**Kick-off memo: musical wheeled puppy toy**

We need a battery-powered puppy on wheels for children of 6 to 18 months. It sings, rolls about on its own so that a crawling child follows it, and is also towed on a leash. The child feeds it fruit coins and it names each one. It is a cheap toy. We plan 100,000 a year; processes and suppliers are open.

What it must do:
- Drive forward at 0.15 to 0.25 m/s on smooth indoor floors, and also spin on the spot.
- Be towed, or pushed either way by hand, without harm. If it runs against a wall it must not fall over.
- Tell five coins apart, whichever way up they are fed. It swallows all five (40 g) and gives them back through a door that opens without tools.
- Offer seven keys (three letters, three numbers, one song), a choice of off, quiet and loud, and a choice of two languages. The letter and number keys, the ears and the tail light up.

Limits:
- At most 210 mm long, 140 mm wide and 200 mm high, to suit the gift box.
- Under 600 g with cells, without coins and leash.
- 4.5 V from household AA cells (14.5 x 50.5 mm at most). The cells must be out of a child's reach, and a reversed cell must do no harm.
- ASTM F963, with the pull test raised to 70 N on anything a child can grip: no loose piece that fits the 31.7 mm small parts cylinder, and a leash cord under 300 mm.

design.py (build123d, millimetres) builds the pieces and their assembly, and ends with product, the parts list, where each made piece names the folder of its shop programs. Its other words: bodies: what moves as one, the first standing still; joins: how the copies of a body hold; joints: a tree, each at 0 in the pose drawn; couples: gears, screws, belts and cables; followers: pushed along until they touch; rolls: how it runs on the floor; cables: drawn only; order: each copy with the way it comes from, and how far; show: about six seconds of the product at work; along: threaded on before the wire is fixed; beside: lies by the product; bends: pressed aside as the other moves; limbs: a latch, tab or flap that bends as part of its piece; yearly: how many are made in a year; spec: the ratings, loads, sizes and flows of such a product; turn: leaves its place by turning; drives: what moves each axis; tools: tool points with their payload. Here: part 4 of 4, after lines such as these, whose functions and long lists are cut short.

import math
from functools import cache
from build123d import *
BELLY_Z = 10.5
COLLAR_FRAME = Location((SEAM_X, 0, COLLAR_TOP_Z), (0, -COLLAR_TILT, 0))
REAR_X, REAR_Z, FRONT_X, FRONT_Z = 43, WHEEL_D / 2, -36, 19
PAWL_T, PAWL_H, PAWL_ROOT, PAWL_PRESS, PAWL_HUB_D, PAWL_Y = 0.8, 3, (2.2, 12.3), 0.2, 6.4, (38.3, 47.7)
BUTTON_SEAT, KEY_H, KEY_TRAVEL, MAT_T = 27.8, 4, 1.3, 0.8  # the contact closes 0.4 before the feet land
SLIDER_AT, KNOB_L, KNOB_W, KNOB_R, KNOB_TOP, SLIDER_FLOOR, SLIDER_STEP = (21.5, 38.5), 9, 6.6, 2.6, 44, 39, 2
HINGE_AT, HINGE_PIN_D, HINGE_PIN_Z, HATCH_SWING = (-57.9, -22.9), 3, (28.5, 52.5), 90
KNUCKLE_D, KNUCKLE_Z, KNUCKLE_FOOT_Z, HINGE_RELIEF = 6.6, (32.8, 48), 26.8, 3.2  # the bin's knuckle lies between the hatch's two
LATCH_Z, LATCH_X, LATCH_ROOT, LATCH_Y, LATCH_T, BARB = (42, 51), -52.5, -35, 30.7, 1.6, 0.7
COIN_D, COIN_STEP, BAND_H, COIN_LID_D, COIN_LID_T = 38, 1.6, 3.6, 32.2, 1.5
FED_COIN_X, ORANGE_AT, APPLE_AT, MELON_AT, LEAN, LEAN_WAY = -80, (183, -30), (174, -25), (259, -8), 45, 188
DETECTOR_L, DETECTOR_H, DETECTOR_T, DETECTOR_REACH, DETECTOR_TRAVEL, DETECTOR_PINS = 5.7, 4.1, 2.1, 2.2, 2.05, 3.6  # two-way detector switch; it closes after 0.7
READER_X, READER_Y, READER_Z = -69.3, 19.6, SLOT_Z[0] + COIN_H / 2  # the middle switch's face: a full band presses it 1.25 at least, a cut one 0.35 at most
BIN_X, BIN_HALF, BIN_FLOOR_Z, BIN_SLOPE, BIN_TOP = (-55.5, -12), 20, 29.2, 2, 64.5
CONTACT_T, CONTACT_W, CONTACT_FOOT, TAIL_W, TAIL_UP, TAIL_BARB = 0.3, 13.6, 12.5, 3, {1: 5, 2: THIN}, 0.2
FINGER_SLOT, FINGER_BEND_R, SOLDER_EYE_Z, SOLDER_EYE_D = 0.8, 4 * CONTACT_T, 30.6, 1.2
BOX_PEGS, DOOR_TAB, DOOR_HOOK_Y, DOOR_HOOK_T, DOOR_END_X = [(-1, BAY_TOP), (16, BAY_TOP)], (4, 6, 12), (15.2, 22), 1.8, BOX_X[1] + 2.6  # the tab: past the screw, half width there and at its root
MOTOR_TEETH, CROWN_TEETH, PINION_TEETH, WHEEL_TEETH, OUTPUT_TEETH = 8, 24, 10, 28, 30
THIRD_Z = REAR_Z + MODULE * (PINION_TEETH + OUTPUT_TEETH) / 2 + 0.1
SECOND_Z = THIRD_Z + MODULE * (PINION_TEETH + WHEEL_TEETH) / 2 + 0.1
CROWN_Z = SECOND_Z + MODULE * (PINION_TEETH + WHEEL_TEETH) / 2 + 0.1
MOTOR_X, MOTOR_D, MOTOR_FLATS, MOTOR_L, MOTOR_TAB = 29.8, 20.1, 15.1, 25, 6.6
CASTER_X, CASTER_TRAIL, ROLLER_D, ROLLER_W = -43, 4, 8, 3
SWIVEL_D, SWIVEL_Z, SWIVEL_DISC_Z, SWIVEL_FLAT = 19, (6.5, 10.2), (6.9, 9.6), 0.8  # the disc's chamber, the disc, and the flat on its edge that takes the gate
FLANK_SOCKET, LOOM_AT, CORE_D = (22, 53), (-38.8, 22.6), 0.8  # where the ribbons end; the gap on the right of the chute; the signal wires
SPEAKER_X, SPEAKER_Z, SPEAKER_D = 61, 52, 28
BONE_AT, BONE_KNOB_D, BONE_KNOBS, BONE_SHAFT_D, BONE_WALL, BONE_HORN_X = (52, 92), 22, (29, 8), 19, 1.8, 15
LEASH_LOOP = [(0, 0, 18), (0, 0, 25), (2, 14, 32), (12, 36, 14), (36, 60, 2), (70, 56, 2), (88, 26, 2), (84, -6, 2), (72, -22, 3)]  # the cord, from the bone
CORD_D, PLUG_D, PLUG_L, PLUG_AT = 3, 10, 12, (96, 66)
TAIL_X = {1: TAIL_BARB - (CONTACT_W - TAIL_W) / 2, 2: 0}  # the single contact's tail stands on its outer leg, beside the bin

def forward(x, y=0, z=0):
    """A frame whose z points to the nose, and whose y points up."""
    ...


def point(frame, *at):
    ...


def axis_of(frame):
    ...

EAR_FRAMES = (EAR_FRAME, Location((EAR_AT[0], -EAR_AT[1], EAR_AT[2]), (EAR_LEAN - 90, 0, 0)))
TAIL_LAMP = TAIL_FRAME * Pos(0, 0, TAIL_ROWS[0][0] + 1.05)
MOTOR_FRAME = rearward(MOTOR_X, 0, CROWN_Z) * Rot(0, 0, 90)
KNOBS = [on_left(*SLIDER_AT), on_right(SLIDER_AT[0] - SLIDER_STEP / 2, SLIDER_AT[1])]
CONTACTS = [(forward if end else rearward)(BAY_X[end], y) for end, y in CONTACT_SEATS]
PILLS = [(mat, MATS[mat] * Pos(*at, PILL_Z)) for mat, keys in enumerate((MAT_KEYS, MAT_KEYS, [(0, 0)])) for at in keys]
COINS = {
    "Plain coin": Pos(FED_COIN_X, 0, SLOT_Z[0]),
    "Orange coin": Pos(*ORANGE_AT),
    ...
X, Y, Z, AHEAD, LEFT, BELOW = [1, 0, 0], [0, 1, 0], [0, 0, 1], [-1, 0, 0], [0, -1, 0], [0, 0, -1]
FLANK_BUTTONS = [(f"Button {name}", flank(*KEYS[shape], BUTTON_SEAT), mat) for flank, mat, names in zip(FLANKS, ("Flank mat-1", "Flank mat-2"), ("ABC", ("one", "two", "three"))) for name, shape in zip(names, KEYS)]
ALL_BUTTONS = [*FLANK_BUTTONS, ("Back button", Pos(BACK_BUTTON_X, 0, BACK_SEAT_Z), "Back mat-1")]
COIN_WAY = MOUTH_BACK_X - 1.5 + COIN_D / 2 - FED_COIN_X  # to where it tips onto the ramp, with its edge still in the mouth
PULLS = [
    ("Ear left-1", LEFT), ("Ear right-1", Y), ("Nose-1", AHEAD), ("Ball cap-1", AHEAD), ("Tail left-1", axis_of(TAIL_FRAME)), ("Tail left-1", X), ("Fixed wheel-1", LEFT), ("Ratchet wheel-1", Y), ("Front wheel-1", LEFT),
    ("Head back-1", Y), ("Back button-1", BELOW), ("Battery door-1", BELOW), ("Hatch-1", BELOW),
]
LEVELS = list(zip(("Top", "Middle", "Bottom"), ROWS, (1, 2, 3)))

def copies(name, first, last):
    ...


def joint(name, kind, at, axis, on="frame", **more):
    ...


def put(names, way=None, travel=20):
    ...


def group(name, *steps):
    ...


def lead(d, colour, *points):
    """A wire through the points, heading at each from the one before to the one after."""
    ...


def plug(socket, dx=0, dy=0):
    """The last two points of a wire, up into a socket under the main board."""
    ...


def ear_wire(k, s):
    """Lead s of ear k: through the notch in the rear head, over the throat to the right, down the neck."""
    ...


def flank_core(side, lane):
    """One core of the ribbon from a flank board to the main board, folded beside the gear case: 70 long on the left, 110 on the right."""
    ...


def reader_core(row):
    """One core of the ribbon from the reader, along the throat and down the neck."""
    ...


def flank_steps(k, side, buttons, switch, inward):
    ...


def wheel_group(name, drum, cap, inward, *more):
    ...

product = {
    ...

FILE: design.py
    "joins": [
        # The welds are ultrasonic
        *[[a, b, "weld"] for a, b in (("Tail right-1", "Tail left-1"), ("Ball cap-1", "Collar-1"), ("Bone front-1", "Bone back-1"), ("Rear cap-1", "Fixed wheel-1"), ("Ratchet cap-1", "Ratchet wheel-1"))],
        *[[f"Front cap-{k}", f"Front wheel-{k}", "weld"] for k in (1, 2)],
        *[[f"Coin lid-{k}", f"{name}-1", "weld"] for k, name in enumerate(COINS, 1)],
        *[[copy, "Rear axle-1", "press"] for copy in ("Clutch dog-1", "Fixed wheel-1", "Pawl hub-1")],
        *[[copy, "Front axle-1", "press"] for copy in copies("Front wheel", 1, 2)],
        *[[copy, "Battery box-1", "press"] for copy in (*copies("End contact", 1, 2), *copies("Bridge contact", 1, 2))],
        ["Hinge pin-1", "Bin-1", "press"],
        ["Clutch clip-1", "Rear axle-1", "snap"],
        *[[f"Carbon pill-{k}", ("Flank mat-1", "Flank mat-2", "Back mat-1")[mat], "overmould"] for k, (mat, _) in enumerate(PILLS, 1)],
        *[[a, b, "press"] for a, b in (("Tyre-1", "Fixed wheel-1"), ("Tyre-2", "Ratchet wheel-1"), ("Motor pinion-1", "Motor shaft-1"))],
        *[[a, b, "glue"] for a, b in (("Lamp-1", "Ear left-1"), ("Lamp-2", "Ear right-1"), ("Speaker-1", "Body left-1"))],
        *[[a, b, "press"] for a, b in (("Roller pin-1", "Caster fork-1"), ("Back mat-1", "Main board-1"))],
        ["Volume switch-1", "Left flank board-1", "solder"],
        ["Language switch-1", "Right flank board-1", "solder"],
        *[[copy, f"{side} flank board-1", "solder"] for side, first in (("Left", 1), ("Right", 4)) for copy in copies("Key lamp", first, first + 2)],
        *[[copy, "Reader board-1", "solder"] for copy in copies("Coin switch terminals", 1, 3)],
        ["Apple coin-1", "Orange coin-1", "rests"],
        ["Banana coin-1", "Apple coin-1", "rests"],
    ],

    "joints": [
        joint("rear axle", "hinge", (REAR_X, 0, REAR_Z), Y),
        joint("ratchet wheel", "hinge", (REAR_X, PAWL_Y[1], REAR_Z), Y, "rear axle"),  # the pawls carry it forward with the axle; in reverse it slips on them
        *[joint(name, "hinge", (REAR_X, 0, z), Y) for name, z in (("third gear", THIRD_Z), ("second gear", SECOND_Z), ("crown gear", CROWN_Z))],
        joint("rotor", "hinge", (MOTOR_X, 0, CROWN_Z), X),
        joint("front axle", "hinge", (FRONT_X, 0, FRONT_Z), Y),
        joint("caster", "hinge", (CASTER_X, 0, SWIVEL_Z[1]), Z),
        joint("roller", "hinge", (CASTER_X + CASTER_TRAIL, 0, ROLLER_D / 2), Y, "caster"),
        joint("hatch", "hinge", (*HINGE_AT, sum(KNUCKLE_Z) / 2), Z, range=[0, HATCH_SWING], holds_by=["Hatch-1", "Bin-1"]),
        joint("volume", "slide", point(KNOBS[0], 0, 0, SLIDER_FLOOR), X, range=[-SLIDER_STEP, SLIDER_STEP], holds_by=["Volume lever-1", "Volume switch-1"]),
        joint("language", "slide", point(KNOBS[1], 0, 0, SLIDER_FLOOR), X, range=[0, SLIDER_STEP], holds_by=["Language lever-1", "Language switch-1"]),
        joint("coin", "slide", (FED_COIN_X, 0, READER_Z), X, range=[-30, COIN_WAY], comes_out=True, lifts_off=True),  # from the end it slides down the ramp into the bin
        *[joint(name.lower(), "slide", seat.position, [-c for c in axis_of(seat)], range=[0, KEY_TRAVEL]) for name, seat, _ in ALL_BUTTONS],
        *[joint(f"{level.lower()} switch", "slide", (READER_X, READER_Y, READER_Z + row * BAND_H), Y, range=[0, DETECTOR_TRAVEL]) for level, row, _ in LEVELS],
    ],
    "couples": [
        {"follows": "third gear", "drive": "rear axle", "ratio": -OUTPUT_TEETH / PINION_TEETH, "between": ["Third gear-1", "Output gear-1"]},
        {"follows": "second gear", "drive": "third gear", "ratio": -WHEEL_TEETH / PINION_TEETH, "between": ["Second gear-1", "Third gear-1"]},
        {"follows": "crown gear", "drive": "second gear", "ratio": -WHEEL_TEETH / PINION_TEETH, "between": ["Crown gear-1", "Second gear-1"]},
        {"follows": "rotor", "drive": "crown gear", "ratio": -CROWN_TEETH / MOTOR_TEETH, "between": ["Motor pinion-1", "Crown gear-1"]},
    ],
    "limbs": [{"name": "latch", "of": "Bin-1", "box": [[LATCH_X - 4, LATCH_Y - 1.5, LATCH_Z[0] - 0.1], [LATCH_ROOT - 0.2, LATCH_Y + LATCH_T + 0.5, LATCH_Z[1] + 0.1]], "at": [LATCH_ROOT - 0.2, LATCH_Y + LATCH_T / 2, sum(LATCH_Z) / 2], "axis": BELOW, "range": [0, 4]}],
    "followers": [
        {"joint": "latch", "between": ["latch", "Hatch-1"], "toward": -1},
        *[{"joint": f"{level.lower()} switch", "between": [f"Coin switch plunger-{k}", "Plain coin-1"], "toward": -1} for level, _, k in LEVELS],
    ],
    "bends": [
        ["Pawl hub-1", "Ratchet wheel-1"],
        *[[mat, f"{name}-1"] for name, _, mat in ALL_BUTTONS],
    ],
    "drives": [{"joint": "rear axle", "by": ["Motor-1", "Motor shaft-1"], "rated": 0.023, "peak": 0.031, "speed": 690}],  # at the peak the clutch's teeth begin to climb; they let go at up to 0.037
    "tools": [{"on": "Bin-1", "at": [sum(BIN_X) / 2, 0, BIN_TOP - 20], "payload_kg": 0.04}],  # all five coins
    "rolls": {"along": AHEAD, "wheels": [["rear axle", "Tyre-1"], ["ratchet wheel", "Tyre-2"], ["roller", "Roller-1"]], "driven_by": "rear axle"},  # with the motor reversed it spins round the right wheel
    "beside": [*[f"{name}-1" for name in list(COINS)[1:]], *copies("Coin lid", 2, 5), "Bone back-1", "Bone front-1", "Leash plug-1"],
    # One rail, 4.5 V from three AA cells, 1.2 A at most: red and black 26 AWG to the main board, a MOSFET against a reversed pack (the box's guards keep any reversed cell off its contact), a 0.75 A resettable fuse, then a MOSFET that the volume slider switches off.
    #   motor, 0.2 A running, 0.3 A with the wheels held and 0.75 A as it starts: a bridge of four MOSFETs (4 A), 26 AWG pair
    #   speaker, 8 ohm: a MOSFET and 4.7 ohm, pulsed by the voice controller, 28 AWG pair
    #   ear and tail lamps, 8 mA each: controller outputs through resistors, 30 AWG pairs
    #   flank keys, their lamps and both sliders: controller pins, one ribbon a side
    #   coin switches: controller inputs, a ribbon of four down the neck
    # Each lead is long enough to be plugged in with the main board 50 out of the shell.
    "cables": [
        lead(1.1, "red", point(CONTACTS[0], TAIL_X[1], SOLDER_EYE_Z, CONTACT_T), (-15.5, -20, 33.5), (-11, -20, 39.5), (-2, -15, 39), (8, -10.6, 38), (26, -10.6, 38), (31, -12.5, 45), (31.5, -14, 60), *plug("battery", -1)),
        lead(1.1, "black", point(CONTACTS[2], TAIL_X[1], SOLDER_EYE_Z, 0), (35, 19, 35), (35, 17.5, 56), (34, 12, 60.5), (33.5, -8, 61), *plug("battery", 1)),
        lead(1.1, "blue", point(MOTOR_FRAME, MOTOR_TAB, 0, -MOTOR_L - 2.5), (-1.5, -3, 52.5), (-1, -9, 49), (6, -10.6, 46), (29, -10.6, 46), (35.5, -11, 54), (35.5, -7, 61.5), (33, 7, 63), *plug("motor", -0.75)),
        lead(1.1, "white", point(MOTOR_FRAME, -MOTOR_TAB, 0, -MOTOR_L - 2.5), (-1.5, -3, 41), (-0.5, -9, 42.5), (6, -10.6, 44), (30, -10.6, 44), (37, -11, 53), (37, -7, 61.5), (35, 7, 63), *plug("motor", 0.75)),
        *[lead(CORE_D, "yellow", (SPEAKER_X - 3.8, s * 1.5, SPEAKER_Z - 8.9), (54.6, 5 + s, 46.5 - s / 2), (54.4, 13 + s / 2, 50 - s / 2), (51.5, 18 + s / 2, 57), (46, 15, 61.5 + s / 2), (42, 3 + s / 2, 62 + s / 2), *plug("speaker", 0, s / 2)) for s in (1, -1)],
        *[lead(CORE_D, "red" if s > 0 else "black", point(TAIL_LAMP, s * 1.25, 0, -3.5), point(TAIL_LAMP, s * 1.25, -1.5, -8), (48 + s / 2, -8, 61.5), (47.5 + s / 2, -16, 61.5), (44.5, -19.5 - s / 2, 62.5), (41.5 - s / 2, -16, 64), (41 - s / 2, -3, 65), *plug("tail", 0, (s - 1) / 2)) for s in (1, -1)],
        *[ear_wire(k, s) for k in (0, 1) for s in (1, -1)],
        *[flank_core(side, k - (cores - 1) / 2) for side, cores in (("left", 10), ("right", 9)) for k in range(cores)],
        *[reader_core(k - 1.5) for k in range(4)],
        lead(CORD_D, "white", *[(BONE_AT[0] + x, BONE_AT[1] + y, z) for x, y, z in LEASH_LOOP], *[(PLUG_AT[0] + PLUG_L + x, PLUG_AT[1], PLUG_D / 2) for x in (4, -4)]),
    ],
    "order": [
        put("Body left-1"),
        *flank_steps(1, "left", FLANK_BUTTONS[:3], "Volume", Y),
        group("axle", put("Rear axle-1"), *[put(f"{name}-1", LEFT, 65) for name in ("Clutch dog", "Output gear", "Clutch spring", "Clutch washer")], put("Clutch clip-1", X, 10), put("Third gear-1", Z)),
        group("motor", put(["Motor-1", "Motor shaft-1"]), put("Motor pinion-1", X)),
        group("gearbox", put("Gear case left-1"), put(copies("Gear pin", 1, 3), Y), put("Crown gear-1", Y), put("@motor", Y, 25), put("Second gear-1", Y), put("@axle", Y, 70), put("Gear case right-1", Y, 55), put(copies("Case screw", 1, 3), Y)),
        put("@gearbox", Y, 95),
        group("battery box", put("Battery box-1"), put([*copies("End contact", 1, 2), *copies("Bridge contact", 1, 2)], BELOW, 25)),
        put("@battery box", Y, 60),
        put("Door nut-1", Y),
        group("caster", put("Caster fork-1"), put("Roller-1", BELOW), put("Roller pin-1", LEFT)),
        put("@caster", Y, 40),
        group("bin", put("Bin-1"), put("Hatch-1", AHEAD), put("Hinge pin-1", Z, 35)),
        put("@bin", Y, 70),
        put(["Speaker-1", "Speaker cone-1"], Y, 40),
        group("tail", put("Tail left-1"), put("Lamp-3", Y), put("Tail right-1", Y)),
        put("@tail", Y, 40),
        group("reader", put("Reader board-1"), *[put([f"Coin switch-{k}", f"Coin switch plunger-{k}", f"Coin switch terminals-{k}"], LEFT) for k in (1, 2, 3)]),
        group("throat", put("Throat-1"), put("@reader", Z, 30), put("Throat lid-1", Z), put(copies("Lid screw", 1, 2), Z)),
        group("face", put("Head front-1"), put(["Nose-1", "Tongue-1"], AHEAD), put(copies("Face screw", 1, 3), X), put("@throat", X, 50)),
        *[group(name, put(f"{name.capitalize()}-1"), put(f"Lamp-{k}", [-c for c in axis_of(frame)])) for k, name, frame in zip((1, 2), ("ear left", "ear right"), EAR_FRAMES)],
        group("collar", put("Collar-1"), put("Ball cap-1", axis_of(COLLAR_FRAME * forward(0)))),
        group("head", put("Head back-1"), put("@ear left", axis_of(EAR_FRAMES[0]), 40), put("@ear right", axis_of(EAR_FRAMES[1]), 40), put(copies("Ear screw", 1, 4), AHEAD), put("@face", AHEAD, 70), put(copies("Head screw", 1, 4), X, 70), put("@collar", BELOW, 35)),
        put("@head", Y, 90),
        group("back mat", put("Back mat-1"), put("Carbon pill-7", BELOW)),
        group("main board", put("Main board-1"), put("@back mat", Z), put("Back button-1", Z)),
        put("@main board", Y, 50),  # every lead but the right flank's is plugged in while the board still stands clear of the shell
        group("right side", put("Body right-1"), *flank_steps(2, "right", FLANK_BUTTONS[3:], "Language", LEFT)),
        put("@right side", Y, 80),  # its ribbon reaches the main board from there
        put(copies("Body screw", 1, 6), Y, 70),
        wheel_group("fixed wheel", "Fixed wheel-1", "Rear cap-1", Y, "Tyre-1"),
        put("@fixed wheel", LEFT, 30),
        wheel_group("ratchet wheel", "Ratchet wheel-1", "Ratchet cap-1", LEFT, "Pawl hub-1", "Tyre-2"),
        put("Drag spring-1", Y, 30),
        put("Drag plate-1", Y, 30),
        put("@ratchet wheel", Y, 30),
        wheel_group("left paw", "Front wheel-1", "Front cap-1", Y),
        wheel_group("right paw", "Front wheel-2", "Front cap-2", LEFT),
        put("Front axle-1", LEFT, 100),
        put("@left paw", LEFT, 30),
        put("@right paw", Y, 30),
        *[put(copy, BELOW, 30) for copy in copies("Cell", 1, 3)],
        put("Screw retainer-1", BELOW),
        {"put": ["Battery door-1"], "turn": {"at": [DOOR_END_X, 0, BELLY_Z], "axis": LEFT, "angle": 8}, "path": [[-1.45, 0, -0.1], [0, 0, -20]]},
        put("Door screw-1", BELOW),
        *[step for k, (name, frame) in enumerate(COINS.items(), 1) for step in (group(name.lower(), put(f"{name}-1"), put(f"Coin lid-{k}", axis_of(frame))), put(f"@{name.lower()}", AHEAD if k == 1 else axis_of(frame), 45))],
        put("Bone back-1", Z),
        put("Bone front-1", Z),
        put("Leash plug-1", Z),
    ],
    "show": [
        {"move": {"volume": SLIDER_STEP}, "seconds": 0.4},
        {"move": {"button b": KEY_TRAVEL}, "light": True, "seconds": 0.3},
        {"move": {"button b": 0, "coin": COIN_WAY}, "seconds": 1.2},
        {"move": {"rear axle": -540}, "seconds": 2.2, "steady": True},
        {"move": {"caster": 180, "front axle": -90}, "seconds": 0.7},
        {"move": {"hatch": HATCH_SWING}, "seconds": 0.8},
        {"move": {"hatch": 0}, "seconds": 0.6},
    ],
    "spec": {
        "grams": 500,
        "volts": 4.5,
        "loads": [{"on": copy, "newtons": 70, "way": way} for copy, way in PULLS],
    },
}
